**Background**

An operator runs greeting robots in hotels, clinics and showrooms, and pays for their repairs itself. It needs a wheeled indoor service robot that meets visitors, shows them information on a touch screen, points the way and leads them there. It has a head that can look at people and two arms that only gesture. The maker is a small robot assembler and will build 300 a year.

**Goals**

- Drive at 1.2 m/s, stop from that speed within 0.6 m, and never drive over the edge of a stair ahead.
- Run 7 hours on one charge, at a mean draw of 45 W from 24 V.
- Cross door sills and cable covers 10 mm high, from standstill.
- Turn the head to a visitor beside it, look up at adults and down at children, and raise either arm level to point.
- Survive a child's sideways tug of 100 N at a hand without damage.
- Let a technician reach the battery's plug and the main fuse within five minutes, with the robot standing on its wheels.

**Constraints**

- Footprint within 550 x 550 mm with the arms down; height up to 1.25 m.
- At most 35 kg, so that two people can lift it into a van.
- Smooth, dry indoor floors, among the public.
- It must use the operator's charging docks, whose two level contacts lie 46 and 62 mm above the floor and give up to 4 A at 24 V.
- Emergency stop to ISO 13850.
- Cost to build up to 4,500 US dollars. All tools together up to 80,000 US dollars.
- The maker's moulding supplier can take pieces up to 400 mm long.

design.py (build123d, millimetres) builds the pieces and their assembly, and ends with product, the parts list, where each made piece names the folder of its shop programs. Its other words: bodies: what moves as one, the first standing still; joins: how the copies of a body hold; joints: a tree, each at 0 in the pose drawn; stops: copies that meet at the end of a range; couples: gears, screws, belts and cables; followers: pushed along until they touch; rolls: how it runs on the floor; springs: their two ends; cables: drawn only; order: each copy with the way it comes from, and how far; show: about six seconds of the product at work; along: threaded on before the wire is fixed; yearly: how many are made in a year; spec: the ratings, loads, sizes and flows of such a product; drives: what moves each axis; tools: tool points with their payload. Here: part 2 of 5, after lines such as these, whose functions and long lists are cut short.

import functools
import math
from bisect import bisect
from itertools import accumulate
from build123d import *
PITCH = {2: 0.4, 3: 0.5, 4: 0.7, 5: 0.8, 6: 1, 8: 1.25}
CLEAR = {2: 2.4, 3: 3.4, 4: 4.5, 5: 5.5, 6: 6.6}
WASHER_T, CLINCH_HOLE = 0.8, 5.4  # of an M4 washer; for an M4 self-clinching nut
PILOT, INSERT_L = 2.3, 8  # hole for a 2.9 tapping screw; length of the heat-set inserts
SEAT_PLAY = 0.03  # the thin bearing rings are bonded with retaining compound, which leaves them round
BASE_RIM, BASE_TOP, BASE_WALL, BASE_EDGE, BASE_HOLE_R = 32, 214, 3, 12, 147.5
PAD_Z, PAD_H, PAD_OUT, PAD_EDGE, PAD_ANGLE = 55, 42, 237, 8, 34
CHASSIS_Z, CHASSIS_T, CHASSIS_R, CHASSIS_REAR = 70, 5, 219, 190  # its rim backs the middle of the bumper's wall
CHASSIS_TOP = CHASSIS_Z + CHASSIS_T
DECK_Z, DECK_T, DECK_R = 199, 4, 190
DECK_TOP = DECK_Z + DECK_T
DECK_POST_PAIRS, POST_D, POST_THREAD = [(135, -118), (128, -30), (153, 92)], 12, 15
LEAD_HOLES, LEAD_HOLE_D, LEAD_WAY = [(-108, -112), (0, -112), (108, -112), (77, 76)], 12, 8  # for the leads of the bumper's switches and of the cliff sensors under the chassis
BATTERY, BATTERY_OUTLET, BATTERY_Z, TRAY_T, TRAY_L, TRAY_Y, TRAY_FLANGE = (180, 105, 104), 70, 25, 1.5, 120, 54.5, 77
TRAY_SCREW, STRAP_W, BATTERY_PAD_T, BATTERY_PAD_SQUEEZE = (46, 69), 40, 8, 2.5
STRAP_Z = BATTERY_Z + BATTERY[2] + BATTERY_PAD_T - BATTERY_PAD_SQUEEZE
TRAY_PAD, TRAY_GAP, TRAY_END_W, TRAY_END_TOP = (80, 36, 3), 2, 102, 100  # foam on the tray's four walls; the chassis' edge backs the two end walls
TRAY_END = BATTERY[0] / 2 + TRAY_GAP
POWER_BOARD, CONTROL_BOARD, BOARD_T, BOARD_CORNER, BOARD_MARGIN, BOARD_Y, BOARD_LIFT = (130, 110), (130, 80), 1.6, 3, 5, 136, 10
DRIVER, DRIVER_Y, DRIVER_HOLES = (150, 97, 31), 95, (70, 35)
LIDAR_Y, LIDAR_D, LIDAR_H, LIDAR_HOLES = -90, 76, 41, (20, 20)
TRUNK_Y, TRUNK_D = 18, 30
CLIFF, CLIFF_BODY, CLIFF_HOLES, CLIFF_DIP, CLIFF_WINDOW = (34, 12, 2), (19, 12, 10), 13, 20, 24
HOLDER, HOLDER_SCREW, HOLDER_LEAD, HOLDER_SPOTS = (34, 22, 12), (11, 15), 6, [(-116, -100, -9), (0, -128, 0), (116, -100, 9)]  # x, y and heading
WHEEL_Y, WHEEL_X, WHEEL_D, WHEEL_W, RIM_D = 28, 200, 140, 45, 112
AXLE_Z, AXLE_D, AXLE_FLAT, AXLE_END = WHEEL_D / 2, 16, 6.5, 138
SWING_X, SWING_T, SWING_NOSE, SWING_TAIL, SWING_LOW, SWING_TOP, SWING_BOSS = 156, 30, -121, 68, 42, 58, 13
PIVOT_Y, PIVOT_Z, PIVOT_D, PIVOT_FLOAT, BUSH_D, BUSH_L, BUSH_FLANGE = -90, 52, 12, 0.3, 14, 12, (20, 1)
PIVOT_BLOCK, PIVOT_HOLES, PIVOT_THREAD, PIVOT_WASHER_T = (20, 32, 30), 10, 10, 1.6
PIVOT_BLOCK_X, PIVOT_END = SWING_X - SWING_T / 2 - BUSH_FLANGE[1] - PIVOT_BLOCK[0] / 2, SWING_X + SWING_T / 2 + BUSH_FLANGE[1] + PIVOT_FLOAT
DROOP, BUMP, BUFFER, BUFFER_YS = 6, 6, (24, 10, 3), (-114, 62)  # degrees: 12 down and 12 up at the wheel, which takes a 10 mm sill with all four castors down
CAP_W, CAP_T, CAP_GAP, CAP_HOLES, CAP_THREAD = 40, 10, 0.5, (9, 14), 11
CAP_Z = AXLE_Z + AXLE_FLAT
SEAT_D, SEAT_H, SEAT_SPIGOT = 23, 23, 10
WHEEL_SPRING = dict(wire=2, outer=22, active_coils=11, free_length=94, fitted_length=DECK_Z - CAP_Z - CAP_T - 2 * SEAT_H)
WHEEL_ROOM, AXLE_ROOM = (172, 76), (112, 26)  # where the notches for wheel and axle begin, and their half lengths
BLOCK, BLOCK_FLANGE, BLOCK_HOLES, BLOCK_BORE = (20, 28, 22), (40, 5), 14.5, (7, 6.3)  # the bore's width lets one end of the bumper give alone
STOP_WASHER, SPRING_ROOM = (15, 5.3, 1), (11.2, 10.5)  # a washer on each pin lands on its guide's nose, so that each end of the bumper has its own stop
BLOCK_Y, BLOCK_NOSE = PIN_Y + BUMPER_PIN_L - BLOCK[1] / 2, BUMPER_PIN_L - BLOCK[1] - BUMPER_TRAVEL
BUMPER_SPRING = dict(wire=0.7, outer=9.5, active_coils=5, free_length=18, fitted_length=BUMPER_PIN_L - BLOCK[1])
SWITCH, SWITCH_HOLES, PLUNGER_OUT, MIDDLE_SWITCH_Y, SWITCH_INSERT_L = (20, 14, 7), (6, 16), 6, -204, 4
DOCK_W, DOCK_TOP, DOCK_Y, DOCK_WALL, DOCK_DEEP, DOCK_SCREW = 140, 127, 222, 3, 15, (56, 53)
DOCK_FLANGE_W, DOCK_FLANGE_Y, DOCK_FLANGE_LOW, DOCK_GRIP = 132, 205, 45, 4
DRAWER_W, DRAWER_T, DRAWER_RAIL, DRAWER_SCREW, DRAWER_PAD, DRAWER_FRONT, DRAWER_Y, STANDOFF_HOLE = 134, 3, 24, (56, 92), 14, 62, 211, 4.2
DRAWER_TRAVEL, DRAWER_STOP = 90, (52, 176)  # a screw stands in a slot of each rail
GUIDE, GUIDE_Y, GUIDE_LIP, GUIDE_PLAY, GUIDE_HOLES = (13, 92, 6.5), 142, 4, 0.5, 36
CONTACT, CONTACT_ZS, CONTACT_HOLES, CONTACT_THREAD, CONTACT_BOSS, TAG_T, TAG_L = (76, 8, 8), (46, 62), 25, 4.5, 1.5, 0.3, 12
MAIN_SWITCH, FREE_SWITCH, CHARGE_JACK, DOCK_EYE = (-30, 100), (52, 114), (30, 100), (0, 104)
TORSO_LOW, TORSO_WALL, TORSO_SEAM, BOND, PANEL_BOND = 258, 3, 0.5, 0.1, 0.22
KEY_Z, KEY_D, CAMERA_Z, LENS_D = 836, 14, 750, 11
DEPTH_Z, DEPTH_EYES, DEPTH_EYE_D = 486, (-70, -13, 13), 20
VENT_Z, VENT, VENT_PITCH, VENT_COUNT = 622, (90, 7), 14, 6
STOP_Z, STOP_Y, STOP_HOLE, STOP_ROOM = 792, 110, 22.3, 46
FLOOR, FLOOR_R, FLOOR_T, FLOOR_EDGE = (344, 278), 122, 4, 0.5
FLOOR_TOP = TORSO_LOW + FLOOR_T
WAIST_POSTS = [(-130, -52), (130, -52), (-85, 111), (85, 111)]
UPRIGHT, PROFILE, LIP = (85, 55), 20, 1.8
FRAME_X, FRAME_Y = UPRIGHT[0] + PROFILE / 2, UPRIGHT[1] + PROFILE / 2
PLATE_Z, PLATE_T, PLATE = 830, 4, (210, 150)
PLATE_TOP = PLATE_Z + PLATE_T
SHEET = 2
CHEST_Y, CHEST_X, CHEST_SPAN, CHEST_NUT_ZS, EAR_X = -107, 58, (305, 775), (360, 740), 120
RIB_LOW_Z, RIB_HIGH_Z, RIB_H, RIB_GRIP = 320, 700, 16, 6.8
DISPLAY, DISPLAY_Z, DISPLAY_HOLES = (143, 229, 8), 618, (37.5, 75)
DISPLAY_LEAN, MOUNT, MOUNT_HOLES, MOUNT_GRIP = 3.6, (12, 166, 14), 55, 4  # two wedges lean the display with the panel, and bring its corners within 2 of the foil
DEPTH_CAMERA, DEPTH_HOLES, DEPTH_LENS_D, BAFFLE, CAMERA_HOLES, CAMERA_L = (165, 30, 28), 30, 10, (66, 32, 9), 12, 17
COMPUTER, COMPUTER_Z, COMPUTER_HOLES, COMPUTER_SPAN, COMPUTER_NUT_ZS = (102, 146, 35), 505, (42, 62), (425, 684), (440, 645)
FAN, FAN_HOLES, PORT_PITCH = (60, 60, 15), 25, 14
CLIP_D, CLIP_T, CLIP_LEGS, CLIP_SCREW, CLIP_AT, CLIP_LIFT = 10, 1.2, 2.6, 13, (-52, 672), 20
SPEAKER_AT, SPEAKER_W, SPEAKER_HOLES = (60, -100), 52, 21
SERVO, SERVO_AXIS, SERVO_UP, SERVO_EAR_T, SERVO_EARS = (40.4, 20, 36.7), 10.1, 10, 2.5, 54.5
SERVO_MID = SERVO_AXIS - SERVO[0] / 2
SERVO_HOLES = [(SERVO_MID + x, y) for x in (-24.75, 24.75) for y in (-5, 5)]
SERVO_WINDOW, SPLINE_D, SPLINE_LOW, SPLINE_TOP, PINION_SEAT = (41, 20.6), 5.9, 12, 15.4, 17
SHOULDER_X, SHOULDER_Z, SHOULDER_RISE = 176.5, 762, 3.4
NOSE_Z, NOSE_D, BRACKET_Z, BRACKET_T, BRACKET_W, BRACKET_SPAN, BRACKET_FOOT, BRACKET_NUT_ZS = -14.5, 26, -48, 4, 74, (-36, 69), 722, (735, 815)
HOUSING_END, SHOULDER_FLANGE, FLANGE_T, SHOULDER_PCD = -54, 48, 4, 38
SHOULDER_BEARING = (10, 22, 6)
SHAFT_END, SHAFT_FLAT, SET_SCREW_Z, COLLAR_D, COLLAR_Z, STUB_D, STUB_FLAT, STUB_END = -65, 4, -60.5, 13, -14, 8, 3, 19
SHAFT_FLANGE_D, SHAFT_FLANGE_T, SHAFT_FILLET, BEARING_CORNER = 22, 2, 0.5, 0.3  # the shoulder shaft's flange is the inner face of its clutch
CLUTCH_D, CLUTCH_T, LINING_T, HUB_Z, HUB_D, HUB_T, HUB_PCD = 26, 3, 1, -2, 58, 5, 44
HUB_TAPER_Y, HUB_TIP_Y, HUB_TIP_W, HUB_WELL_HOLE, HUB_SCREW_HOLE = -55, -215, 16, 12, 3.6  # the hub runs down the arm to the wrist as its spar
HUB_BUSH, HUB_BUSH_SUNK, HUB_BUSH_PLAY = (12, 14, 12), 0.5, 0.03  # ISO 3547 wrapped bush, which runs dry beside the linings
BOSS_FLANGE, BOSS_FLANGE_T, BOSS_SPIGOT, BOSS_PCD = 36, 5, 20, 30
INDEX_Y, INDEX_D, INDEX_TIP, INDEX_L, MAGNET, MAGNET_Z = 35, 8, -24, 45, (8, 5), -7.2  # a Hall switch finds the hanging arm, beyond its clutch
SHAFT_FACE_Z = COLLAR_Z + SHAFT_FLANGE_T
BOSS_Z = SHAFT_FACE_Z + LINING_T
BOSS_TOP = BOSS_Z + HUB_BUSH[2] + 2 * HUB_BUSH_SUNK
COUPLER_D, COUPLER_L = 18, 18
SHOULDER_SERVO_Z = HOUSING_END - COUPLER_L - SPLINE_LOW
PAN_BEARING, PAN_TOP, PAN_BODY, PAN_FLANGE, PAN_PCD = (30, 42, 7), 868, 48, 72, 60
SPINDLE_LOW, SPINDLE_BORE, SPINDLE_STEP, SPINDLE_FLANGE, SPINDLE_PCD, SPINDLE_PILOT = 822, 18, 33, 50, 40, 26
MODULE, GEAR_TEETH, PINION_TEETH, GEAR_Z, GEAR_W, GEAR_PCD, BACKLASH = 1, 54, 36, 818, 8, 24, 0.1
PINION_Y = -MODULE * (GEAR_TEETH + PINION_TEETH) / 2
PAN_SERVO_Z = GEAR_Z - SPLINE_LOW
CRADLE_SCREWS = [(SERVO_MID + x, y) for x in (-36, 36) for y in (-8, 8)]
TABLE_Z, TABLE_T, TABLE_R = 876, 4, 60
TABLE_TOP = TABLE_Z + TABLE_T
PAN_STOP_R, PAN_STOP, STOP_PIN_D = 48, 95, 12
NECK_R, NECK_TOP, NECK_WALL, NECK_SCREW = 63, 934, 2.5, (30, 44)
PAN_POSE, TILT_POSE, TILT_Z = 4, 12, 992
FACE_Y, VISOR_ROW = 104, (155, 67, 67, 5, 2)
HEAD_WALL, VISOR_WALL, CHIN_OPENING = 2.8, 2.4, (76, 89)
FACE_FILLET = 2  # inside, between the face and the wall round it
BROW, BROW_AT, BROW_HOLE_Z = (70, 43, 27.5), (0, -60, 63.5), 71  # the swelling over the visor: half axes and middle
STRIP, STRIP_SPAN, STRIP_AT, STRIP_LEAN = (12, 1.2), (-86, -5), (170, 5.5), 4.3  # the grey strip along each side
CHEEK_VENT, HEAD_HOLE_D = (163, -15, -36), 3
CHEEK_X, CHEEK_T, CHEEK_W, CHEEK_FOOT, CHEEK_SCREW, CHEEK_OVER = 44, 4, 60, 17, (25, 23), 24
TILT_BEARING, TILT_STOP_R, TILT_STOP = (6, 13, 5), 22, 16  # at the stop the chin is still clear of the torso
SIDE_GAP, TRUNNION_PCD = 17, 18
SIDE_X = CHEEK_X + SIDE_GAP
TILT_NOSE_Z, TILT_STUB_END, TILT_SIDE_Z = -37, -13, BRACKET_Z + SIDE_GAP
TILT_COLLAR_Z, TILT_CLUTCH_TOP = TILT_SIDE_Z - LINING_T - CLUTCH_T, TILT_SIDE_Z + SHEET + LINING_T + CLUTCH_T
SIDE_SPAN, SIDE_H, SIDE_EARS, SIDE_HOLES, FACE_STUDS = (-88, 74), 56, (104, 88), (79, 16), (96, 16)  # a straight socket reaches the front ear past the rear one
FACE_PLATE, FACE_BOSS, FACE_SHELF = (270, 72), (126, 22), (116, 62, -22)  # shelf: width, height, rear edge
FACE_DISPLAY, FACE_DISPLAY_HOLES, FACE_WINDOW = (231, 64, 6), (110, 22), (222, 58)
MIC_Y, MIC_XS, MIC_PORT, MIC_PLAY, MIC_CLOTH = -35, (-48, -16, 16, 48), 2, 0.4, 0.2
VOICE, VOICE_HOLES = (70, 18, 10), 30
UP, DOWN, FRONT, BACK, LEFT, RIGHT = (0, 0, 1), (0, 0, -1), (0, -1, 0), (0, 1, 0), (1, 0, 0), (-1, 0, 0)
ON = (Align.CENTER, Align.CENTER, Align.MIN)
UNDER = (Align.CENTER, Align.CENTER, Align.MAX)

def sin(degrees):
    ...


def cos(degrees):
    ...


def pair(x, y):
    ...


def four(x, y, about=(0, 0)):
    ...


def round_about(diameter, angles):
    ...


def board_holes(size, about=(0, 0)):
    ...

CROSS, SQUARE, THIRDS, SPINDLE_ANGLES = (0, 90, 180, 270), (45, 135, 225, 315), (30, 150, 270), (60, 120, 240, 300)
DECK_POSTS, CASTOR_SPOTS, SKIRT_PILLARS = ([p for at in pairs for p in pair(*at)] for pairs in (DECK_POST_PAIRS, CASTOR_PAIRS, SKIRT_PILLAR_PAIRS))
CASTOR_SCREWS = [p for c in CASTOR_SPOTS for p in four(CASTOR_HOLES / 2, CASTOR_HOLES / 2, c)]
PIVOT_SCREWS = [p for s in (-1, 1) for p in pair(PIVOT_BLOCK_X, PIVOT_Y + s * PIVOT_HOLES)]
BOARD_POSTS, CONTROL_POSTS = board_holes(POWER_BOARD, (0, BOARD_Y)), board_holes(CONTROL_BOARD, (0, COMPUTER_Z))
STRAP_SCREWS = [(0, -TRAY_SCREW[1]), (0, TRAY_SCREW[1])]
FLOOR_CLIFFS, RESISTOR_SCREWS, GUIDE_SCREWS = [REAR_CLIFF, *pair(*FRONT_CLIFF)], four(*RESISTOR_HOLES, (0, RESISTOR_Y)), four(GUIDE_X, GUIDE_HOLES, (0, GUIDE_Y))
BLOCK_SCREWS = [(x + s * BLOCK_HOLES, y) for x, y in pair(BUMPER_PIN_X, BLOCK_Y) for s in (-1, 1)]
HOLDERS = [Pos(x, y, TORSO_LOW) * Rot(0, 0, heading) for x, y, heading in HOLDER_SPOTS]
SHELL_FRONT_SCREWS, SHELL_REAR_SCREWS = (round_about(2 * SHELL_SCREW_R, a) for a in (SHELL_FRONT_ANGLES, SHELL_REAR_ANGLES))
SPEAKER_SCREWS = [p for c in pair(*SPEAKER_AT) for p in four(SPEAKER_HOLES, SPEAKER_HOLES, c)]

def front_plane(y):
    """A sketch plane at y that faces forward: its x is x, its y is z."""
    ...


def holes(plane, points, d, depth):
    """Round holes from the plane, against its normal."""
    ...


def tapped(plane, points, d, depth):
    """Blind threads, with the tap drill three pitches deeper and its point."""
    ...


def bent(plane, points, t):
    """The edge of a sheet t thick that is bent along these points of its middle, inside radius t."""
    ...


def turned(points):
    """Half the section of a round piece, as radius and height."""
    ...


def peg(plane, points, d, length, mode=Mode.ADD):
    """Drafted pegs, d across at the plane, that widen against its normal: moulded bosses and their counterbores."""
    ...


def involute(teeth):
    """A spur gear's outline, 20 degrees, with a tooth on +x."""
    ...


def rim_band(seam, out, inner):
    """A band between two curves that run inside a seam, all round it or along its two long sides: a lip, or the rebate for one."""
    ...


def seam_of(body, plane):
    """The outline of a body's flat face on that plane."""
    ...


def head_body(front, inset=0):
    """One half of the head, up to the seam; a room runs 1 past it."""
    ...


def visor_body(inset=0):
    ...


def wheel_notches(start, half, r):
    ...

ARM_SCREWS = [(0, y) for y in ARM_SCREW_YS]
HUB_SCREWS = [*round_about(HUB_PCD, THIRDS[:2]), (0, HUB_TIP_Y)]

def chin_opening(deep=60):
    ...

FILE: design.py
def head_front_moulding():
    outside, inside, opening = head_body(True), head_body(True, HEAD_WALL), chin_opening()
    face, seat = front_plane(-FACE_Y), Plane((0, SIDE_SPAN[0] - SHEET, 0), LEFT, BACK)
    with BuildPart() as shell:
        add(outside)
        with BuildPart(mode=Mode.SUBTRACT) as room:
            add(inside)
            fillet(room.faces().filter_by(Plane.XZ).sort_by(Axis.Y)[0].edges(), FACE_FILLET)
        extrude(rim_band(seam_of(outside, Plane.XZ), 1.45, 2.6), amount=2.5, dir=BACK)
        extrude(rim_band(seam_of(outside, face), 3.8, 5.3), amount=1.5, dir=FRONT)  # locates the visor
        peg(seat, four(*FACE_BOSS), 6.4, FACE_Y + SIDE_SPAN[0] - SHEET - 1)
        holes(seat, four(*FACE_BOSS), PILOT, 11)
        with BuildSketch(face):
            RectangleRounded(*FACE_WINDOW, 6)
        extrude(amount=-HEAD_WALL, mode=Mode.SUBTRACT)
        add(opening, mode=Mode.SUBTRACT)
    return shell.part


HEAD_HOLES = [Plane((0, -FACE_Y + 2, BROW_HOLE_Z), z_dir=(0, -1, 1)), *[Plane((s * CHEEK_VENT[0], *CHEEK_VENT[1:]), z_dir=(s, 0, -1)) for s in (-1, 1)]]


def make_head_front():
    moulding = head_front_moulding()
    with BuildPart() as shell:
        add(moulding)
        holes(Plane.XY.offset(120), [(x, MIC_Y) for x in MIC_XS], MIC_PORT, 50)  # microphone ports
        for place in HEAD_HOLES:  # small vents in the brow and the cheeks
            holes(place.offset(4), [(0, 0)], HEAD_HOLE_D, 10)
    return shell.part


def make_head_strip():
    """It follows the head's side; x points outward."""
    (wide, t), (front, rear), (x, z), head = STRIP, STRIP_SPAN, STRIP_AT, head_body(True)
    ys = [front + (rear - front) * k / 6 for k in range(7)]
    side = [(max(p.X for p, _ in head.find_intersection_points(Axis((0, y, z), LEFT))) + 2 * BOND - x, y) for y in ys]
    with BuildPart() as strip:
        with BuildSketch():
            with BuildLine():
                inner, outer = Spline(*side), Spline(*[(u + t, y) for u, y in side])
                Line(inner @ 0, outer @ 0)
                Line(inner @ 1, outer @ 1)
            make_face()
        extrude(amount=wide, both=True)
        with BuildSketch(Plane.YZ):
            with Locations(((front + rear) / 2, 0)):
                SlotOverall(rear - front - 1, wide)
        extrude(amount=20, both=True, mode=Mode.INTERSECT)
    return strip.part


def make_head_back():
    outside, inside, opening = head_body(False), head_body(False, HEAD_WALL), chin_opening()
    seat = front_plane(SIDE_SPAN[1])
    with BuildPart() as shell:
        add(outside)
        with BuildPart(mode=Mode.SUBTRACT):
            add(inside)
            peg(seat, four(*SIDE_HOLES), 12.4, 70, Mode.SUBTRACT)  # screw wells
        extrude(rim_band(seam_of(outside, Plane.XZ), 1.25, 4), amount=2.8, dir=BACK, mode=Mode.SUBTRACT)
        peg(seat.offset(-2.5), four(*SIDE_HOLES), 8.4, 70, Mode.SUBTRACT)
        holes(seat, four(*SIDE_HOLES), CLEAR[4], 5)
        add(opening, mode=Mode.SUBTRACT)
    return shell.part


def make_visor():
    outside, inside = visor_body(), visor_body(VISOR_WALL)
    with BuildPart() as visor:
        add(outside)
        add(inside, mode=Mode.SUBTRACT)
        split(bisect_by=front_plane(-FACE_Y - BOND))
    return visor.part


CONTACT_SCREWS = [p for z in CONTACT_ZS for p in pair(CONTACT_HOLES, z)]


def make_dock_panel():
    """The front of a drawer: with its two screws out it slides back to a stop, and brings out the battery's plug and the main fuse."""
    face, mid = Plane((0, DOCK_Y, 0), RIGHT, BACK), (BASE_RIM + DOCK_TOP) / 2
    with BuildPart() as panel:
        with BuildSketch(face):
            with Locations((0, mid)):
                RectangleRounded(DOCK_W, DOCK_TOP - BASE_RIM, 4)
        extrude(amount=-DOCK_DEEP)
        with BuildSketch(face.offset(-DOCK_WALL)):
            with Locations((0, mid)):
                RectangleRounded(DOCK_W - 4, DOCK_TOP - BASE_RIM - 4, 2)
        extrude(amount=-DOCK_DEEP, mode=Mode.SUBTRACT)
        with Locations(face), Locations(*pair(*DRAWER_SCREW)):  # pads for the drawer
            Box(DRAWER_PAD, DRAWER_PAD, DOCK_Y - DRAWER_Y, align=UNDER)
        holes(front_plane(DRAWER_Y), pair(*DRAWER_SCREW), PILOT, 9)
        with Locations(face), Locations(*pair(*DOCK_SCREW)):  # wells that bear on the chassis' flange
            Cylinder(6.5, DOCK_Y - DOCK_FLANGE_Y, align=UNDER)
        holes(face, pair(*DOCK_SCREW), 9, DOCK_Y - DOCK_FLANGE_Y - DOCK_GRIP)
        holes(face, pair(*DOCK_SCREW), CLEAR[4], DOCK_Y - DOCK_FLANGE_Y)
        with BuildSketch(face):
            with Locations(MAIN_SWITCH, FREE_SWITCH):
                Rectangle(19.2, 12.9)  # cut-out of a 21 x 15 rocker switch
            with Locations(CHARGE_JACK):
                Circle(4.1)
            with Locations(DOCK_EYE):
                Circle(7.1)
        extrude(amount=-DOCK_WALL, mode=Mode.SUBTRACT)
        with Locations(face), Locations(*CONTACT_SCREWS):
            Cylinder(4.5, DOCK_WALL + CONTACT_BOSS, align=UNDER)
        holes(face, CONTACT_SCREWS, CLEAR[3], DOCK_WALL + CONTACT_BOSS)
    return panel.part


# ---------------------------------------------------------------- chassis

def through(points, d):
    """Round holes in the sketch that is being drawn."""
    with Locations(*points):
        Circle(d / 2, mode=Mode.SUBTRACT)


def make_chassis_plate():
    notches, t = [wheel_notches(*WHEEL_ROOM, 10), wheel_notches(*AXLE_ROOM, 5)], CHASSIS_T
    flange = [(CHASSIS_REAR - 2, t / 2), (DOCK_FLANGE_Y - t / 2, t / 2), (DOCK_FLANGE_Y - t / 2, DOCK_FLANGE_LOW - CHASSIS_Z)]  # for the dock panel
    with BuildPart() as plate:
        with BuildSketch():
            Circle(CHASSIS_R)
            split(bisect_by=front_plane(CHASSIS_REAR))
            add(notches, mode=Mode.SUBTRACT)
            RectangleRounded(2 * (TRAY_END + TRAY_T + 1), 2 * (TRAY_Y + 2.5 * TRAY_T), 2, mode=Mode.SUBTRACT)  # for the battery, and for a hand
            RectangleRounded(STRAP_W + 3, 2 * TRAY_FLANGE + 3, 2, mode=Mode.SUBTRACT)
            through(DECK_POSTS + PIVOT_SCREWS, CLEAR[5])
            through(LEAD_HOLES, LEAD_HOLE_D)
            through(CASTOR_SCREWS, 5)
            through(four(*TRAY_SCREW) + SKIRT_PILLARS + BLOCK_SCREWS + RESISTOR_SCREWS + GUIDE_SCREWS + pair(*DRAWER_STOP), 4)
            through([(x + s * CLIFF_HOLES, y) for x, y in FLOOR_CLIFFS for s in (-1, 1)], 3)
            through(pair(SWITCH_HOLES[0], MIDDLE_SWITCH_Y + SWITCH_HOLES[1]), 2)
        extrude(amount=t)
        extrude(bent(Plane.YZ, flange, t), amount=DOCK_FLANGE_W / 2, both=True)
        holes(front_plane(DOCK_FLANGE_Y - t), pair(DOCK_SCREW[0], DOCK_SCREW[1] - CHASSIS_Z), 4, t)
    return plate.part


def make_drawer():
    """Two rails that slide on the chassis, under the guides' lips, and carry the power board."""
    t, front, (stop_x, stop_y) = DRAWER_T, DRAWER_FRONT, DRAWER_STOP
    z, y, top = CHASSIS_TOP + t / 2, DRAWER_Y - t / 2, DRAWER_SCREW[1] + DRAWER_PAD / 2
    with BuildPart() as drawer:
        extrude(bent(Plane.YZ, [(front, z), (y, z), (y, top)], t), amount=DRAWER_W / 2, both=True)
        with BuildSketch(Plane.XY.offset(CHASSIS_TOP)):
            with Locations((0, front)):
                RectangleRounded(DRAWER_W - 2 * DRAWER_RAIL, 2 * (CHASSIS_REAR - front), 4)
            with Locations(*BOARD_POSTS):
                Circle(STANDOFF_HOLE / 2)
            with Locations(*pair(stop_x, stop_y - DRAWER_TRAVEL / 2)):
                SlotCenterToCenter(DRAWER_TRAVEL, CLEAR[5], rotation=90)
        extrude(amount=t, mode=Mode.SUBTRACT)
        with BuildSketch(front_plane(DRAWER_Y)):  # room for switch, socket and receiver
            with Locations((0, top)):
                RectangleRounded(2 * DRAWER_SCREW[0] - 22, 14, 3)
            with Locations(*pair(*DRAWER_SCREW)):
                Circle(CLEAR[3] / 2)
        extrude(amount=t, mode=Mode.SUBTRACT)
        chamfer(drawer.edges().filter_by(Axis.Z).group_by(Axis.Y)[0], 2)  # lead-in
    return drawer.part


def make_drawer_guide():
    """It stands on z = 0, with its lip toward -x."""
    wide, long, high = GUIDE
    with BuildPart() as guide:
        Box(*GUIDE, align=ON)
        with Locations((-wide / 2, 0, DRAWER_T + GUIDE_PLAY)):
            Box(GUIDE_LIP, long, high - DRAWER_T - GUIDE_PLAY, align=(Align.MAX, Align.CENTER, Align.MIN))
        chamfer(guide.edges().filter_by(Axis.X).filter_by_position(Axis.Z, 1, high - 1), 1.5)  # lead-in under the lip
        holes(Plane.XY.offset(high), [(0, -GUIDE_HOLES), (0, GUIDE_HOLES)], CLEAR[4], high)
    return guide.part


def battery_hat(crown, brim, length, screws, nuts=()):
    """A hat section round the battery: the middle of its sheet lies at crown and brim."""
    y = TRAY_Y + TRAY_T / 2
    with BuildPart() as hat:
        extrude(bent(Plane.YZ, [(-TRAY_FLANGE, brim), (-y, brim), (-y, crown), (y, crown), (y, brim), (TRAY_FLANGE, brim)], TRAY_T), amount=length / 2, both=True)
        holes(Plane.XY.offset(brim + TRAY_T), screws, CLEAR[4], 2 * TRAY_T)
        if nuts:
            holes(Plane.XY.offset(brim + TRAY_T), nuts, CLINCH_HOLE, 2 * TRAY_T)
    return hat.part


def make_battery_tray():
    """It drops out under the chassis with battery and strap, once the battery's plug has been drawn from the power board."""
    x, z = TRAY_END + TRAY_T / 2, BATTERY_Z - TRAY_T / 2
    with BuildPart() as tray:
        add(battery_hat(z, CHASSIS_Z - TRAY_T / 2, TRAY_L, four(*TRAY_SCREW), STRAP_SCREWS))
        extrude(bent(Plane.XZ, [(-x, TRAY_END_TOP), (-x, z), (x, z), (x, TRAY_END_TOP)], TRAY_T), amount=TRAY_END_W / 2, both=True)
        fillet(tray.edges().filter_by(Axis.X).group_by(Axis.Z)[-1], 8)
    return tray.part


def make_battery_strap():
    return battery_hat(STRAP_Z + TRAY_T / 2, CHASSIS_Z + TRAY_T / 2, STRAP_W, STRAP_SCREWS)


def make_battery_pad():
    with BuildPart() as pad:
        with BuildSketch():
            RectangleRounded(STRAP_W, BATTERY[1] - 10, 3)
        extrude(amount=BATTERY_PAD_T)
    return pad.part


def make_tray_pad():
    with BuildPart() as pad:
        with BuildSketch():
            RectangleRounded(*TRAY_PAD[:2], 3)
        extrude(amount=TRAY_PAD[2])
    return pad.part


def make_deck():
    with BuildPart() as deck:
        with BuildSketch():
            Circle(DECK_R)
            with Locations(*pair(WHEEL_ROOM[0] + 20, WHEEL_Y)):  # hand holds
                RectangleRounded(40, 50, 8, mode=Mode.SUBTRACT)
            through([(0, TRUNK_Y)], TRUNK_D)
            through(pair(85, 5), 56)
            through(DECK_POSTS, CLEAR[5])
            through(pair(SWING_X, WHEEL_Y), 5)
            through(WAIST_POSTS, CLEAR[6])
            through(four(*LIDAR_HOLES, (0, LIDAR_Y)), CLEAR[3])
            through(SHELL_FRONT_SCREWS + SHELL_REAR_SCREWS + four(*DRIVER_HOLES, (0, DRIVER_Y)), 4)
        extrude(amount=DECK_T)
    return deck.part


def pillar(d, length, thread, depth, both=True):
    """A turned rod with a thread in its top, or in each end."""
    with BuildPart() as rod:
        Cylinder(d / 2, length, align=ON)
        chamfer(rod.edges().filter_by(GeomType.CIRCLE), 0.5)
        tapped(Plane.XY.offset(length), [(0, 0)], thread, depth)
        if both:
            tapped(Plane((0, 0, 0), LEFT, DOWN), [(0, 0)], thread, depth)
    return rod.part


DECK_POST_SIZE = (POST_D, DECK_Z - CHASSIS_TOP, 5, POST_THREAD)
PIVOT_SHAFT_SIZE = (PIVOT_D - 0.05, 2 * PIVOT_END, 6, POST_THREAD + 2)
WAIST_POST_SIZE = (POST_D, TORSO_LOW - DECK_TOP, 6, POST_THREAD)
PAN_PIN_SIZE = (STOP_PIN_D, TABLE_Z - PLATE_Z + 1, 6, 10, False)
TILT_PIN_SIZE = (STOP_PIN_D, SIDE_GAP + SHEET + 2, 6, 10, False)


def make_deck_post():
    return pillar(*DECK_POST_SIZE)


def make_pivot_shaft():
    """Both swing arms turn on it, which keeps the wheels in line."""
    return pillar(*PIVOT_SHAFT_SIZE)


def make_waist_post():
    return pillar(*WAIST_POST_SIZE)


def make_pan_stop_pin():
    return pillar(*PAN_PIN_SIZE)


def make_tilt_stop_pin():
    return pillar(*TILT_PIN_SIZE)


def make_pivot_block():
    """It hangs under z = 0."""
    wide, _, high = PIVOT_BLOCK
    with BuildPart() as block:
        Box(*PIVOT_BLOCK, align=UNDER)
        holes(Plane.YZ.offset(wide / 2), [(0, PIVOT_Z - CHASSIS_Z)], PIVOT_D, wide)
        chamfer(block.edges().filter_by(GeomType.CIRCLE), 0.4)
        tapped(Plane.XY, [(0, -PIVOT_HOLES), (0, PIVOT_HOLES)], 5, PIVOT_THREAD)
        holes(Plane((0, 0, -high), LEFT, DOWN), [(0, 0)], 5, high - CHASSIS_Z + PIVOT_Z)  # set screw
    return block.part


def swing_outline():
    """Nose and tail lie flat on their buffers at the ends of the swing; the axle lies in the saddle's groove."""
    def on_buffer(y, angle):
        u, v = y - PIVOT_Y, CHASSIS_Z - BUFFER[2] - PIVOT_Z
        return PIVOT_Y + u * cos(angle) + v * sin(angle), PIVOT_Z + v * cos(angle) - u * sin(angle)

    front, rear, top, under = WHEEL_Y - CAP_W / 2, WHEEL_Y + CAP_W / 2, CAP_Z - CAP_GAP, PIVOT_Z - SWING_BOSS
    nose, tail = on_buffer(SWING_NOSE, -DROOP), on_buffer(SWING_TAIL, BUMP)
    roots = [(rear, on_buffer(rear, BUMP)[1]), (front, SWING_TOP)]
    with BuildSketch() as side:
        Polygon(nose, (nose[0], nose[1] - 10), (PIVOT_Y - 10, under), (PIVOT_Y + 10, under), (PIVOT_Y + 50, SWING_LOW), (tail[0], SWING_LOW), tail,
                roots[0], (rear, top), (front, top), roots[1], (PIVOT_Y + 50, SWING_TOP), on_buffer(PIVOT_Y, -DROOP), align=None)
        fillet([v for v in side.vertices() if min(math.dist((v.X, v.Y), p) for p in roots) < 0.01], 7)
        fillet([v for v in side.vertices() if v.X == PIVOT_Y + 50], 40)
        with Locations((WHEEL_Y, AXLE_Z + AXLE_D)):
            SlotCenterToCenter(2 * AXLE_D, AXLE_D, rotation=90, mode=Mode.SUBTRACT)
    return side.sketch


CAP_SCREWS = four(*CAP_HOLES)


def make_swing_arm():
    side = Plane.YZ * swing_outline()
    with BuildPart() as arm:
        extrude(side, amount=SWING_T / 2, both=True)
        holes(Plane.YZ.offset(SWING_T / 2), [(PIVOT_Y, PIVOT_Z)], BUSH_D, SWING_T)
        chamfer(arm.edges(Select.LAST).filter_by(GeomType.CIRCLE), 0.4)
        tapped(Plane((0, WHEEL_Y, CAP_Z - CAP_GAP)), CAP_SCREWS, 5, CAP_THREAD)
    return arm.part


def make_axle_cap():
    """It lies on the axle's flat and against the flat's shoulder, which sets the track."""
    with BuildPart() as cap:
        Box(SWING_T, CAP_W, CAP_T, align=ON)
        holes(Plane.XY.offset(CAP_T), CAP_SCREWS, CLEAR[5], CAP_T)
        holes(Plane.XY.offset(CAP_T), [(0, 0)], 5, CAP_T)
    return cap.part


def sleeve(outer, bore, length):
    with BuildPart() as tube:
        Cylinder(outer / 2, length, align=ON)
        Cylinder(bore / 2, length, align=ON, mode=Mode.SUBTRACT)
    return tube.part


def coil(spring):
    return sleeve(spring["outer"], spring["outer"] - 2 * spring["wire"], spring["fitted_length"])


def make_wheel_spring():
    return coil(WHEEL_SPRING)


def make_bumper_spring():
    return coil(BUMPER_SPRING)


def make_swing_buffer():
    with BuildPart() as buffer:
        with BuildSketch():
            RectangleRounded(*BUFFER[:2], 2)
        extrude(amount=BUFFER[2])
    return buffer.part

# Turned pieces: the outside as diameter and height, from the bottom up
SPRING_BORE = WHEEL_SPRING["outer"] - 2 * WHEEL_SPRING["wire"]
SPRING_SEAT = [(SEAT_D, 0), (SEAT_D, SEAT_H), (SPRING_BORE - 0.6, SEAT_H), (SPRING_BORE - 4, SEAT_H + SEAT_SPIGOT)]


def round_piece(outside, inside=None):
    """Revolves an outside and an inside, both given from the bottom up."""
    inside = inside or [(0, outside[0][1]), (0, outside[-1][1])]
    half = turned([(d / 2, z) for d, z in outside + inside[::-1]])
    with BuildPart() as piece:
        revolve(half, Axis.Z)
    return piece.part


def make_spring_seat():
    return round_piece(SPRING_SEAT, [(CLEAR[5], 0), (CLEAR[5], SEAT_H + SEAT_SPIGOT)])


def make_bumper_guide():
    """It hangs under z = 0, and a switch under it. Its nose stops the bumper."""
    wide, deep, high = BLOCK
    with BuildPart() as block:
        Box(*BLOCK, align=UNDER)
        Box(BLOCK_FLANGE[0], deep, BLOCK_FLANGE[1], align=UNDER)
        fillet(block.edges().filter_by(Axis.Z).group_by(SortBy.LENGTH)[0], 3)
        with BuildSketch(front_plane(-deep / 2)):  # the nose, round the spring
            Rectangle(wide, high, align=(Align.CENTER, Align.MAX))
            with Locations((0, PAD_Z - CHASSIS_Z)):
                SlotOverall(*SPRING_ROOM, mode=Mode.SUBTRACT)
        extrude(amount=BLOCK_NOSE)
        with BuildSketch(Plane.XZ):
            with Locations((0, PAD_Z - CHASSIS_Z)):
                SlotOverall(*BLOCK_BORE)
        extrude(amount=deep / 2, both=True, mode=Mode.SUBTRACT)
        holes(Plane.XY, pair(BLOCK_HOLES, 0), CLEAR[4], BLOCK_FLANGE[1])
        holes(Plane((0, 0, -high), RIGHT, DOWN), pair(SWITCH_HOLES[0], SWITCH_HOLES[1] - PLUNGER_OUT - deep / 2), 3, SWITCH_INSERT_L + 1)
    return block.part


CLIFF_SEAT = Plane((0, 0, -HOLDER[2] / 2 - 0.5), LEFT, (0, -cos(CLIFF_DIP), -sin(CLIFF_DIP)))


def make_cliff_holder():
    """A wedge that hangs under z = 0 and looks along -y."""
    wide, deep, high = HOLDER
    with BuildPart() as holder:
        with Locations((0, deep / 2 - 3, 0)):
            Box(wide, deep, high, align=UNDER)
        split(bisect_by=CLIFF_SEAT, keep=Keep.BOTTOM)
        with Locations((0, HOLDER_LEAD, 0)):  # a collar lines the hole in the torso floor
            Cylinder(LEAD_HOLE_D / 2 - 0.3, FLOOR_T + 1, align=ON)
        holes(Plane.XY.offset(FLOOR_T + 1), [(0, HOLDER_LEAD)], LEAD_WAY, FLOOR_T + high - 2)
        with Locations((0, 0, -2)):  # way for the lead
            Box(LEAD_WAY, 2 * HOLDER_LEAD, high - 5, align=UNDER, mode=Mode.SUBTRACT)
        holes(CLIFF_SEAT, pair(CLIFF_HOLES, 0), PILOT, 9)
        holes(Plane.XY, pair(*HOLDER_SCREW), PILOT, high)
    return holder.part


def contact_outline():
    with BuildSketch() as bar:
        SlotOverall(*CONTACT[:2])
    return bar.sketch


def make_dock_contact():
    bar = contact_outline()
    with BuildPart() as contact:
        extrude(bar, amount=CONTACT[2])
        tapped(Plane((0, 0, 0), LEFT, DOWN), pair(CONTACT_HOLES, 0), 3, CONTACT_THREAD)
    return contact.part


def bare_board(size):
    with BuildPart() as board:
        with BuildSketch():
            RectangleRounded(*size, BOARD_CORNER)
            through(board_holes(size), 3.2)
        extrude(amount=BOARD_T)
    return board.part


def make_power_board():
    return bare_board(POWER_BOARD)


def make_controller_board():
    return bare_board(CONTROL_BOARD)


# ---------------------------------------------------------------- torso frame

def torso_floor_blank():
    with BuildPart() as floor:
        with BuildSketch():
            RectangleRounded(*FLOOR, FLOOR_R)
            through([(0, TRUNK_Y)], TRUNK_D)
            through(WAIST_POSTS, CLEAR[6])
            through(four(*UPRIGHT), CLEAR[5])
            through(SPEAKER_SCREWS, 3)
            for points, d in ((pair(*HOLDER_SCREW), CLEAR[3]), ([(0, HOLDER_LEAD)], LEAD_HOLE_D)):  # for the cliff sensors
                through([tuple((at * Pos(*p)).position)[:2] for at in HOLDERS for p in points], d)
            for x, y in pair(*SPEAKER_AT):  # the speakers sound down into the slot
                through([(x, y)] + [(x + u, y + v) for u, v in round_about(27, range(0, 360, 60))], 9)
            with Locations(*[(0, 76 + 14 * k) for k in range(4)]):  # air inlet
                SlotOverall(90, 7, mode=Mode.SUBTRACT)
        extrude(amount=FLOOR_T)
    return floor.part


def make_torso_floor():
    """Its lower rim, which fingers reach through the waist slot, is chamfered."""
    blank = torso_floor_blank()
    with BuildPart() as floor:
        add(blank)
        chamfer(floor.faces().sort_by(Axis.Z)[0].outer_wire().edges(), FLOOR_EDGE)
    return floor.part


def profile_outline():
    """20 x 20 profile with slots of 6."""
    h, c = PROFILE / 2, PROFILE / 2 - LIP
    slot = [(h, -3.1), (c, -3.1), (c, -5.5), (6.6, -5.5), (3.9, -2.8), (3.9, 2.8), (6.6, 5.5), (c, 5.5), (c, 3.1), (h, 3.1), (h, h - 1), (h - 1, h)]
    return [(round(x * cos(a) - y * sin(a), 1), round(x * sin(a) + y * cos(a), 1)) for a in CROSS for x, y in slot]


def make_upright():
    length = PLATE_Z - FLOOR_TOP
    with BuildPart() as upright:
        with BuildSketch():
            Polygon(*profile_outline(), align=None)
            through([(0, 0)], 5 - PITCH[5])
        extrude(amount=length)
        for end in (Plane.XY.offset(length), Plane((0, 0, 0), LEFT, DOWN)):
            holes(end, [(0, 0)], 5, POST_THREAD)
    return upright.part


CHEST_NUTS = [p for z in CHEST_NUT_ZS for p in pair(UPRIGHT[0], z)]
CHEST_EARS = pair(EAR_X, RIB_LOW_Z) + pair(EAR_X, RIB_HIGH_Z)
CHEST_SCREWS, MOUNT_SCREWS = pair(DEPTH_HOLES, DEPTH_Z) + pair(CAMERA_HOLES, CAMERA_Z), four(DISPLAY_HOLES[0], MOUNT_HOLES, (0, DISPLAY_Z))
COMPUTER_NUTS = [p for z in COMPUTER_NUT_ZS for p in pair(UPRIGHT[0], z)]
FAN_SCREWS, CLIP_FOOT = four(FAN_HOLES, FAN_HOLES, (0, VENT_Z)), (CLIP_AT[0] + CLIP_SCREW, CLIP_AT[1])


def make_chest_plate():
    brim, crown, (low, top) = -FRAME_Y - SHEET / 2, CHEST_Y + SHEET / 2, CHEST_SPAN
    edge = [(-EAR_X - 10, brim), (-CHEST_X, brim), (-CHEST_X, crown), (CHEST_X, crown), (CHEST_X, brim), (EAR_X + 10, brim)]
    with BuildPart() as plate:
        extrude(bent(Plane.XY.offset(low), edge, SHEET), amount=top - low, dir=UP)
        with BuildSketch(Plane.XZ):
            for a, b in ((RIB_LOW_Z + 15, RIB_HIGH_Z - 15), (RIB_HIGH_Z + 15, top + 20)):  # leaves the ears
                with Locations(*pair(UPRIGHT[0] + 12 + 30, (a + b) / 2)):
                    RectangleRounded(60, b - a, 6)
            with Locations((0, DISPLAY_Z), (0, 395)):
                RectangleRounded(60, 110, 10)
            with Locations((0, DEPTH_Z), (0, CAMERA_Z)):  # a USB plug goes through
                RectangleRounded(12, 22, 4)
            with Locations(*CHEST_SCREWS, *MOUNT_SCREWS):
                Circle(CLEAR[3] / 2)
            with Locations(*CHEST_NUTS, *CHEST_EARS):
                Circle(CLEAR[4] / 2)
        extrude(amount=150, mode=Mode.SUBTRACT)
    return plate.part


MOUNT_SEAT = Plane.XY.offset(MOUNT[2]).rotated((-DISPLAY_LEAN, 0, 0))


def make_display_mount():
    """A wedge that stands on z = 0, thinner toward +y."""
    wide, long, high = MOUNT
    ears = [(0, -DISPLAY_HOLES[1]), (0, DISPLAY_HOLES[1])]
    with BuildPart() as mount:
        Box(wide, long, 2 * high, align=ON)
        fillet(mount.edges().filter_by(Axis.Z), 3)
        split(bisect_by=MOUNT_SEAT, keep=Keep.BOTTOM)
        with BuildSketch(Plane.YZ):
            RectangleRounded(2 * MOUNT_HOLES - 16, high, 3)
        extrude(amount=wide / 2, both=True, mode=Mode.SUBTRACT)
        holes(MOUNT_SEAT, ears, CLEAR[3], MOUNT_GRIP)
        holes(MOUNT_SEAT.offset(-MOUNT_GRIP), ears, 7, 2 * high)
        holes(Plane((0, 0, 0), LEFT, DOWN), [(0, -MOUNT_HOLES), (0, MOUNT_HOLES)], PILOT, 2 * high)
    return mount.part


def make_computer_plate():
    with BuildPart() as plate:
        with BuildSketch():
            with Locations((0, sum(COMPUTER_SPAN) / 2)):
                RectangleRounded(2 * UPRIGHT[0] + PROFILE, COMPUTER_SPAN[1] - COMPUTER_SPAN[0], 6)
            through([(0, VENT_Z)], FAN[0] - 4)
            through(FAN_SCREWS, CLINCH_HOLE)
            through(COMPUTER_NUTS + [CLIP_FOOT], CLEAR[4])
            through(four(*COMPUTER_HOLES, (0, COMPUTER_Z)) + CONTROL_POSTS, CLEAR[3])
        extrude(amount=SHEET)
    return plate.part


def stop_slot(radius, middle, half):
    """The arc that a stop pin runs in."""
    with BuildSketch() as slot:
        over = math.degrees(0.5 / radius)
        SlotArc(CenterArc((0, 0), radius, middle - half + over, 2 * (half - over), mode=Mode.PRIVATE), STOP_PIN_D + 1)
    return slot.sketch


PAN_CRADLE_SCREWS = [(x, PINION_Y + y) for x, y in CRADLE_SCREWS]


def make_shoulder_plate():
    t, slot = PLATE_T, stop_slot(PAN_STOP_R, 90, PAN_STOP)
    with BuildPart() as plate:
        with BuildSketch(Plane.XY.offset(PLATE_Z)):
            RectangleRounded(*PLATE, 30)
        extrude(amount=t)
        tab = [(PLATE[1] / 2 - 5, PLATE_Z + t / 2), (STOP_Y - t / 2, PLATE_Z + t / 2), (STOP_Y - t / 2, STOP_Z - 24)]  # for the stop button
        extrude(bent(Plane.YZ, tab, t), amount=26, both=True)
        holes(front_plane(STOP_Y - t), [(0, STOP_Z)], STOP_HOLE, t)
        with BuildSketch(Plane.XY.offset(PLATE_Z)):
            Circle(PAN_BODY / 2 + 0.1)
            add(slot)
            for points, d in ((four(*UPRIGHT), CLEAR[5]), (PAN_CRADLE_SCREWS, CLEAR[3]), (round_about(PAN_PCD, SQUARE), 4)):
                with Locations(*points):
                    Circle(d / 2)
        extrude(amount=t, mode=Mode.SUBTRACT)
    return plate.part


# ---------------------------------------------------------------- shoulders

SHOULDERS = [Location(Plane((s * SHOULDER_X, 0, SHOULDER_Z), (0, s, 0), (s * cos(SHOULDER_RISE), 0, sin(SHOULDER_RISE)))) for s in (1, -1)]
SHOULDER_SCREWS = round_about(SHOULDER_PCD, SQUARE)


BRACKET_NUTS = [p for z in BRACKET_NUT_ZS for p in pair(UPRIGHT[1], z)]


def make_shoulder_bracket():
    """The left one, where it stands: a hat section across two uprights, up against the shoulder plate. Its crown leans with the shoulder's axis."""
    t, axis, (low, top) = BRACKET_T, Plane(SHOULDERS[0]), BRACKET_SPAN
    y, crown, brim, foot = (BRACKET_W - t) / 2, BRACKET_Z - t / 2, FRAME_X + t / 2, BRACKET_FOOT
    edge = [axis.from_local_coords((0, v, crown - 2 * t)) for v in (low, top)]
    with BuildPart() as bracket:
        across = Plane(axis.from_local_coords((0, top, 0)), axis.x_dir, -axis.y_dir)
        extrude(bent(across, [(-y, crown - 2 * t), (-y, crown), (y, crown), (y, crown - 2 * t)], t), amount=top - low, dir=across.z_dir)
        for s in (-1, 1):
            extrude(bent(Plane.XY.offset(foot), [(brim + 2 * t, s * y), (brim, s * y), (brim, s * (FRAME_Y - 1))], t), amount=PLATE_Z - foot, dir=UP)
            with BuildSketch(front_plane(s * y)):  # the tapered wall between crown and brim
                Polygon((brim + 2 * t, PLATE_Z), (brim + 2 * t, foot), *[(p.X, p.Z) for p in edge], align=None)
            extrude(amount=t / 2, both=True)
        holes(axis.offset(BRACKET_Z), [(0, 0)], NOSE_D + 0.2, t)
        holes(axis.offset(BRACKET_Z), SHOULDER_SCREWS, CLEAR[4], t)
        holes(axis.offset(BRACKET_Z), [(0, INDEX_Y)], INDEX_D + 0.4, t)
        holes(Plane.YZ.offset(FRAME_X + t), BRACKET_NUTS, CLEAR[4], t)
    return bracket.part


def housing_profiles(low, top, body, flange, seat, bearing, web):
    """Outside and inside of a flanged housing with a bearing seat in each end; the flange's underside lies at seat."""
    d, w = bearing[1] + SEAT_PLAY, bearing[2]
    outside = [(body - 1, low), (body, low + 0.5), (body, seat), (flange, seat), (flange, seat + FLANGE_T), (body, seat + FLANGE_T), (body, top - 0.5), (body - 1, top)]
    inside = [(d + 0.8, low), (d, low + 0.4), (d, low + w), (web, low + w), (web, top - w), (d, top - w), (d, top - 0.4), (d + 0.8, top)]
    return outside, inside


SHOULDER_HOUSING, TILT_HOUSING = (housing_profiles(HOUSING_END, nose, NOSE_D, SHOULDER_FLANGE, BRACKET_Z, SHOULDER_BEARING, 19.5) for nose in (NOSE_Z, TILT_NOSE_Z))
PAN_HOUSING = housing_profiles(PLATE_Z, PAN_TOP, PAN_BODY, PAN_FLANGE, PLATE_TOP, PAN_BEARING, 39)


def servo_housing(profiles):
    with BuildPart() as housing:
        add(round_piece(*profiles))
        holes(Plane.XY.offset(BRACKET_Z + FLANGE_T), SHOULDER_SCREWS, CLEAR[4], FLANGE_T)
    return housing.part


def make_shoulder_housing():
    """Its black nose shows in the gap between arm and torso."""
    return servo_housing(SHOULDER_HOUSING)


def make_tilt_housing():
    return servo_housing(TILT_HOUSING)


SHAFT_D, HUB_JOURNAL_D = SHOULDER_BEARING[0] - 0.01, HUB_BUSH[0] - HUB_BUSH_PLAY


def shaft_sizes(nose, seat, end):
    """The outside of a shaft that carries a clutch, with the clutch's seat between collar and stub, and its flats for the set screw and for the clutch plates."""
    d, root = SHAFT_D, seat[-1][1]
    outside = [(d - 1, SHAFT_END), (d, SHAFT_END + 0.5), (d, nose), (COLLAR_D, nose), *seat, (STUB_D, root), (STUB_D, end - 1), (STUB_D - 2, end)]
    return outside, [(SHAFT_FLAT, SHAFT_END, SHAFT_END + 9), (STUB_FLAT, root, end)]


HUB_SEAT = [(COLLAR_D, COLLAR_Z), (SHAFT_FLANGE_D, COLLAR_Z), (SHAFT_FLANGE_D, SHAFT_FACE_Z),
            (HUB_JOURNAL_D, SHAFT_FACE_Z), (HUB_JOURNAL_D, BOSS_TOP - 0.5), (HUB_JOURNAL_D - 1, BOSS_TOP)]
SHOULDER_SHAFT, TILT_SHAFT = shaft_sizes(NOSE_Z, HUB_SEAT, STUB_END), shaft_sizes(TILT_NOSE_Z, [(COLLAR_D, TILT_COLLAR_Z)], TILT_STUB_END)
SHOULDER_FILLETS = {(SHAFT_D, NOSE_Z): BEARING_CORNER, (HUB_JOURNAL_D, SHAFT_FACE_Z): SHAFT_FILLET, (STUB_D, BOSS_TOP): SHAFT_FILLET}


def clutch_shaft(outside, flats):
    with BuildPart() as shaft:
        add(round_piece(outside))
        for x, low, top in flats:
            with Locations((x, 0, low)):
                Box(5, 12, top - low, align=(Align.MIN, Align.CENTER, Align.MIN), mode=Mode.SUBTRACT)
    return shaft.part


def make_shoulder_shaft():
    """The arm's hub runs on the journal beyond the flange, which takes its bending; the stub only draws the clutch together and turns its plate."""
    blank = clutch_shaft(*SHOULDER_SHAFT)
    with BuildPart() as shaft:
        add(blank)
        for (d, z), radius in SHOULDER_FILLETS.items():
            fillet(shaft.edges().filter_by(GeomType.CIRCLE).sort_by_distance((-d / 2, 0, z))[0], radius)
    return shaft.part


def make_tilt_shaft():
    return clutch_shaft(*TILT_SHAFT)


def make_clutch_plate():
    with BuildPart() as plate:
        with BuildSketch():
            Circle(CLUTCH_D / 2)
            with BuildSketch(mode=Mode.SUBTRACT) as hole:
                Circle(STUB_D / 2 + 0.1)
                split(bisect_by=Plane.YZ.offset(STUB_FLAT + 0.1), keep=Keep.BOTTOM)
                fillet(hole.vertices().group_by(Axis.X)[-1], 0.2)
        extrude(amount=CLUTCH_T)
    return plate.part


BOSS_SCREWS, BOSS_BACK = round_about(BOSS_PCD, SQUARE), HUB_Z - BOSS_FLANGE_T
HUB_BOSS = ([(SHAFT_FLANGE_D - 0.6, BOSS_Z), (SHAFT_FLANGE_D, BOSS_Z + 0.3), (SHAFT_FLANGE_D, BOSS_BACK), (BOSS_FLANGE, BOSS_BACK), (BOSS_FLANGE, HUB_Z),
             (BOSS_SPIGOT, HUB_Z), (BOSS_SPIGOT, BOSS_TOP - 0.5), (BOSS_SPIGOT - 1, BOSS_TOP)],
            [(HUB_BUSH[1] + 0.8, BOSS_Z), (HUB_BUSH[1], BOSS_Z + 0.4), (HUB_BUSH[1], BOSS_TOP - 1), (HUB_BUSH[1] + 0.8, BOSS_TOP)])


def make_hub_boss():
    """It gives the arm's hub a long bush on the shaft, so that a sideways pull at the hand can't tip the clutch."""
    with BuildPart() as boss:
        add(round_piece(*HUB_BOSS))
        holes(Plane.XY.offset(HUB_Z), BOSS_SCREWS, CLEAR[3], BOSS_FLANGE_T)
    return boss.part


def arm_hub_blank():
    r, tip = HUB_D / 2, HUB_TIP_W / 2
    with BuildPart() as hub:
        with BuildSketch() as outline:
            Circle(r)
            Polygon((r, 0), (-r, 0), (-r, HUB_TAPER_Y), (-tip, HUB_TIP_Y - tip), (tip, HUB_TIP_Y - tip), (r, HUB_TAPER_Y), align=None)
            fillet(outline.vertices().group_by(Axis.Y)[0], HUB_T)
            through([(0, 0)], BOSS_SPIGOT + 0.3)
            through(ARM_SCREWS[:2], HUB_WELL_HOLE)
        extrude(amount=HUB_T)
    return hub.part


def make_arm_hub():
    blank = arm_hub_blank()
    with BuildPart() as hub:
        add(blank)
        holes(Plane.XY.offset(HUB_T), HUB_SCREWS, HUB_SCREW_HOLE, HUB_T)
        holes(Plane.XY.offset(HUB_T), BOSS_SCREWS, 3, HUB_T)
    return hub.part


def make_shoulder_cradle():
    top, low = BRACKET_Z - BRACKET_T, SHOULDER_SERVO_Z + SERVO_EAR_T
    ears = [(-y, x) for x, y in SERVO_HOLES]
    with BuildPart() as cradle:
        with BuildSketch(Plane.XY.offset(top)):
            RectangleRounded(38, 38, 5)
            with Locations((0, SERVO_MID)):
                RectangleRounded(20, 58, 2)
        extrude(amount=-6)
        with BuildSketch(Plane.XY.offset(top)):  # two walls that carry the servo's ears
            with Locations((0, SERVO_MID)):
                RectangleRounded(20, 58, 2)
                Rectangle(30, SERVO_WINDOW[0], mode=Mode.SUBTRACT)
        extrude(amount=low - top)
        with Locations(Plane.XY.offset(top)), Locations(*SHOULDER_SCREWS):
            Cylinder(5, 13, align=UNDER)
        holes(Plane.XY.offset(top), [(0, 0)], NOSE_D + 0.3, 3.5)
        holes(Plane.XY.offset(top), [(0, 0)], COUPLER_D + 3, 6)
        holes(Plane.XY.offset(top), SHOULDER_SCREWS, 5, INSERT_L + 3)
        holes(Plane((0, 0, low), RIGHT, DOWN), ears, PILOT, 9)
        holes(Plane.XZ.offset(40), [(0, SET_SCREW_Z)], 7, 12)  # for the coupler's set screw and its key
    return cradle.part


# ---------------------------------------------------------------- neck and head frame

def make_pan_housing():
    with BuildPart() as housing:
        add(round_piece(*PAN_HOUSING))
        holes(Plane.XY.offset(PLATE_TOP + FLANGE_T), round_about(PAN_PCD, SQUARE), CLEAR[4], FLANGE_T)
    return housing.part


SPINDLE_D, SPINDLE_TOP = PAN_BEARING[0] - 0.01, TABLE_TOP - 0.5
SPINDLE = [(SPINDLE_D - 1, SPINDLE_LOW), (SPINDLE_D, SPINDLE_LOW + 0.5), (SPINDLE_D, PAN_TOP), (SPINDLE_STEP, PAN_TOP), (SPINDLE_STEP, PAN_TOP + 3),
           (SPINDLE_FLANGE, PAN_TOP + 3), (SPINDLE_FLANGE, TABLE_Z), (SPINDLE_PILOT, TABLE_Z), (SPINDLE_PILOT, SPINDLE_TOP - 0.5), (SPINDLE_PILOT - 1, SPINDLE_TOP)]
SPINDLE_SCREWS, GEAR_SCREWS, GEAR_THREAD = round_about(SPINDLE_PCD, SPINDLE_ANGLES), round_about(GEAR_PCD, SQUARE), 8


def make_pan_spindle():
    with BuildPart() as spindle:
        add(round_piece(SPINDLE, [(SPINDLE_BORE, SPINDLE_LOW), (SPINDLE_BORE, SPINDLE_TOP)]))
        holes(Plane.XY.offset(TABLE_Z), SPINDLE_SCREWS, 3, TABLE_Z - PAN_TOP - 3)
        tapped(Plane((0, 0, SPINDLE_LOW), LEFT, DOWN), GEAR_SCREWS, 3, GEAR_THREAD)
    return spindle.part


def make_cable_sleeve():
    """Lines spindle and gear, so that the head's cables twist on nylon. Their micro-HDMI, JST GH and servo plugs, 11 wide at most, pass its bore."""
    d, bore, low, top = SPINDLE_BORE - 0.3, SPINDLE_BORE - 2.7, GEAR_Z - 3, SPINDLE_TOP + 2
    return round_piece([(d - 0.6, low), (d, low + 1), (d, SPINDLE_TOP), (d + 6, SPINDLE_TOP), (d + 6, top)], [(bore, low), (bore, top - 1.5), (bore + 3, top)])


PAN_SPACER = (SPINDLE_STEP + 1, PAN_BEARING[0] + 0.2, PAN_TOP - PLATE_Z - 2 * PAN_BEARING[2])


def make_pan_bearing_spacer():
    return sleeve(*PAN_SPACER)


GEAR_TIP, GEAR_BORE = MODULE * (GEAR_TEETH + 2), PAN_BEARING[0] + 0.1
GEAR_BLANK = ([(GEAR_TIP, GEAR_Z), (GEAR_TIP, GEAR_Z + GEAR_W), (SPINDLE_STEP + 1, GEAR_Z + GEAR_W), (SPINDLE_STEP + 1, PLATE_Z)],
              [(SPINDLE_BORE, GEAR_Z), (SPINDLE_BORE, SPINDLE_LOW), (GEAR_BORE, SPINDLE_LOW), (GEAR_BORE, PLATE_Z)])


def make_pan_gear():
    teeth = Plane.XY.offset(GEAR_Z) * involute(GEAR_TEETH)
    with BuildPart() as gear:
        extrude(teeth, amount=GEAR_W, dir=UP)
        with Locations((0, 0, GEAR_Z)):
            Cylinder(SPINDLE_STEP / 2 + 0.5, PLATE_Z - GEAR_Z, align=ON)
        holes(Plane.XY.offset(PLATE_Z), [(0, 0)], GEAR_BORE, PLATE_Z - SPINDLE_LOW)
        holes(Plane.XY.offset(SPINDLE_LOW), [(0, 0)], SPINDLE_BORE, GEAR_W)
        holes(Plane.XY.offset(SPINDLE_LOW), GEAR_SCREWS, CLEAR[3], GEAR_W)
    return gear.part


def make_pan_cradle():
    """Its screws have play in the shoulder plate, by which the gears' backlash is set."""
    high, floor = PLATE_Z - PAN_SERVO_Z, 9
    with BuildPart() as cradle:
        with Locations((SERVO_MID, 0, -floor)):
            Box(82, 27, high + floor, align=ON)
        fillet(cradle.edges().filter_by(Axis.Z), 3)
        with Locations((SERVO_MID, 0, 0)):
            Box(62, 30, high, align=ON, mode=Mode.SUBTRACT)
            Box(*SERVO_WINDOW, floor, align=UNDER, mode=Mode.SUBTRACT)
        holes(Plane.XY, SERVO_HOLES, PILOT, floor)
        holes(Plane.XY.offset(high), CRADLE_SCREWS, PILOT, 12)
    return cradle.part


def make_turntable():
    with BuildPart() as table:
        with BuildSketch():
            Circle(TABLE_R)
            through([(0, 0)], SPINDLE_PILOT + 0.2)
            through(SPINDLE_SCREWS, CLEAR[3])
            through([(0, PAN_STOP_R)], CLEAR[6])
            through(four(*NECK_SCREW) + four(*CHEEK_SCREW), 4)
        extrude(amount=TABLE_T)
    return table.part


def cheek(s):
    """A cheek of the yoke, on the left for s = 1 and on the right for -1."""
    t, x = CHEEK_T, s * (CHEEK_X - CHEEK_T / 2)
    with BuildPart() as blank:
        extrude(bent(Plane.XZ, [(s * CHEEK_FOOT, TABLE_TOP + t / 2), (x, TABLE_TOP + t / 2), (x, TILT_Z + CHEEK_OVER)], t), amount=CHEEK_W / 2, both=True)
        fillet(blank.edges().filter_by(Axis.X).group_by(Axis.Z)[-1], 12)
        holes(Plane.XY.offset(TABLE_TOP + t), [(s * CHEEK_SCREW[0], y * CHEEK_SCREW[1]) for y in (-1, 1)], CLEAR[4], t)
    return blank.part


TILT_AXIS = Plane((CHEEK_X - BRACKET_Z, 0, 0), BACK, LEFT)  # of the tilt drive, in the head's frame
TILT_BEARING_SEAT = Plane((-CHEEK_X, 0, TILT_Z), BACK, RIGHT)


def make_servo_cheek():
    seat = Plane((CHEEK_X, 0, TILT_Z), BACK, LEFT)
    with BuildPart() as piece:
        add(cheek(1))
        holes(seat, [(0, 0)], NOSE_D + 0.2, CHEEK_T)
        holes(seat, SHOULDER_SCREWS, CLEAR[4], CHEEK_T)
    return piece.part


def make_bearing_cheek():
    with BuildPart() as piece:
        add(cheek(-1))
        holes(TILT_BEARING_SEAT, [(0, 0)], TILT_BEARING[1] + SEAT_PLAY, CHEEK_T)
        holes(TILT_BEARING_SEAT, [(TILT_STOP_R, 0)], CLEAR[6], CHEEK_T)
    return piece.part


TRUNNION_SCREWS, TRUNNION_D = round_about(TRUNNION_PCD, SQUARE), TILT_BEARING[0] - 0.01
TRUNNION = [(TRUNNION_PCD + 6, 0), (TRUNNION_PCD + 6, 5), (8, 5), (8, SIDE_GAP - 1), (TRUNNION_D, SIDE_GAP - 1), (TRUNNION_D, SIDE_GAP + 4.5), (TRUNNION_D - 1, SIDE_GAP + 5)]


def make_tilt_trunnion():
    with BuildPart() as pin:
        add(round_piece(TRUNNION))
        holes(Plane.XY.offset(5), TRUNNION_SCREWS, 3, 5)
    return pin.part


def make_head_side():
    """The left one, which lies in the clutch; the right one is the same, turned over, and takes the trunnion and the stop pin."""
    x, (front, rear), web = SIDE_X + SHEET / 2, SIDE_SPAN, Plane.YZ.offset(SIDE_X)
    edge = [(SIDE_EARS[0], front + SHEET / 2), (x, front + SHEET / 2), (x, rear - SHEET / 2), (SIDE_EARS[1], rear - SHEET / 2)]
    slot = stop_slot(TILT_STOP_R, 0, TILT_STOP)
    with BuildPart() as side:
        extrude(bent(Plane.XY, edge, SHEET), amount=SIDE_H / 2, both=True)
        with BuildSketch(web):
            Circle(STUB_D / 2 + 0.1)
            add(slot)
            with Locations(*TRUNNION_SCREWS):
                Circle(CLEAR[3] / 2)
            with Locations((-46, 0)):
                SlotOverall(50, 28)
        extrude(amount=SHEET, mode=Mode.SUBTRACT)
        holes(front_plane(front), four(*FACE_STUDS)[1::2], CLEAR[4], SHEET)
        holes(front_plane(rear - SHEET), four(*SIDE_HOLES)[1::2], CLINCH_HOLE, SHEET)
    return side.part


def make_face_plate():
    y, (wide, high, rear) = SIDE_SPAN[0] - SHEET / 2, FACE_SHELF
    with BuildPart() as plate:
        with BuildSketch(front_plane(SIDE_SPAN[0])):
            RectangleRounded(*FACE_PLATE, 12)
        extrude(amount=SHEET)
        extrude(bent(Plane.YZ, [(y, 0), (y, high - SHEET / 2), (rear, high - SHEET / 2)], SHEET), amount=wide / 2 - 14, both=True)  # shelf for the voice module
        with BuildSketch(front_plane(SIDE_SPAN[0])):
            RectangleRounded(80, 36, 8)
            for points, d in ((four(*FACE_BOSS) + four(*FACE_DISPLAY_HOLES), CLEAR[3]), (four(*FACE_STUDS), 4)):
                with Locations(*points):
                    Circle(d / 2)
        extrude(amount=SHEET, mode=Mode.SUBTRACT)
        holes(Plane.XY.offset(high), pair(VOICE_HOLES, MIC_Y), CLEAR[3], SHEET)
    return plate.part
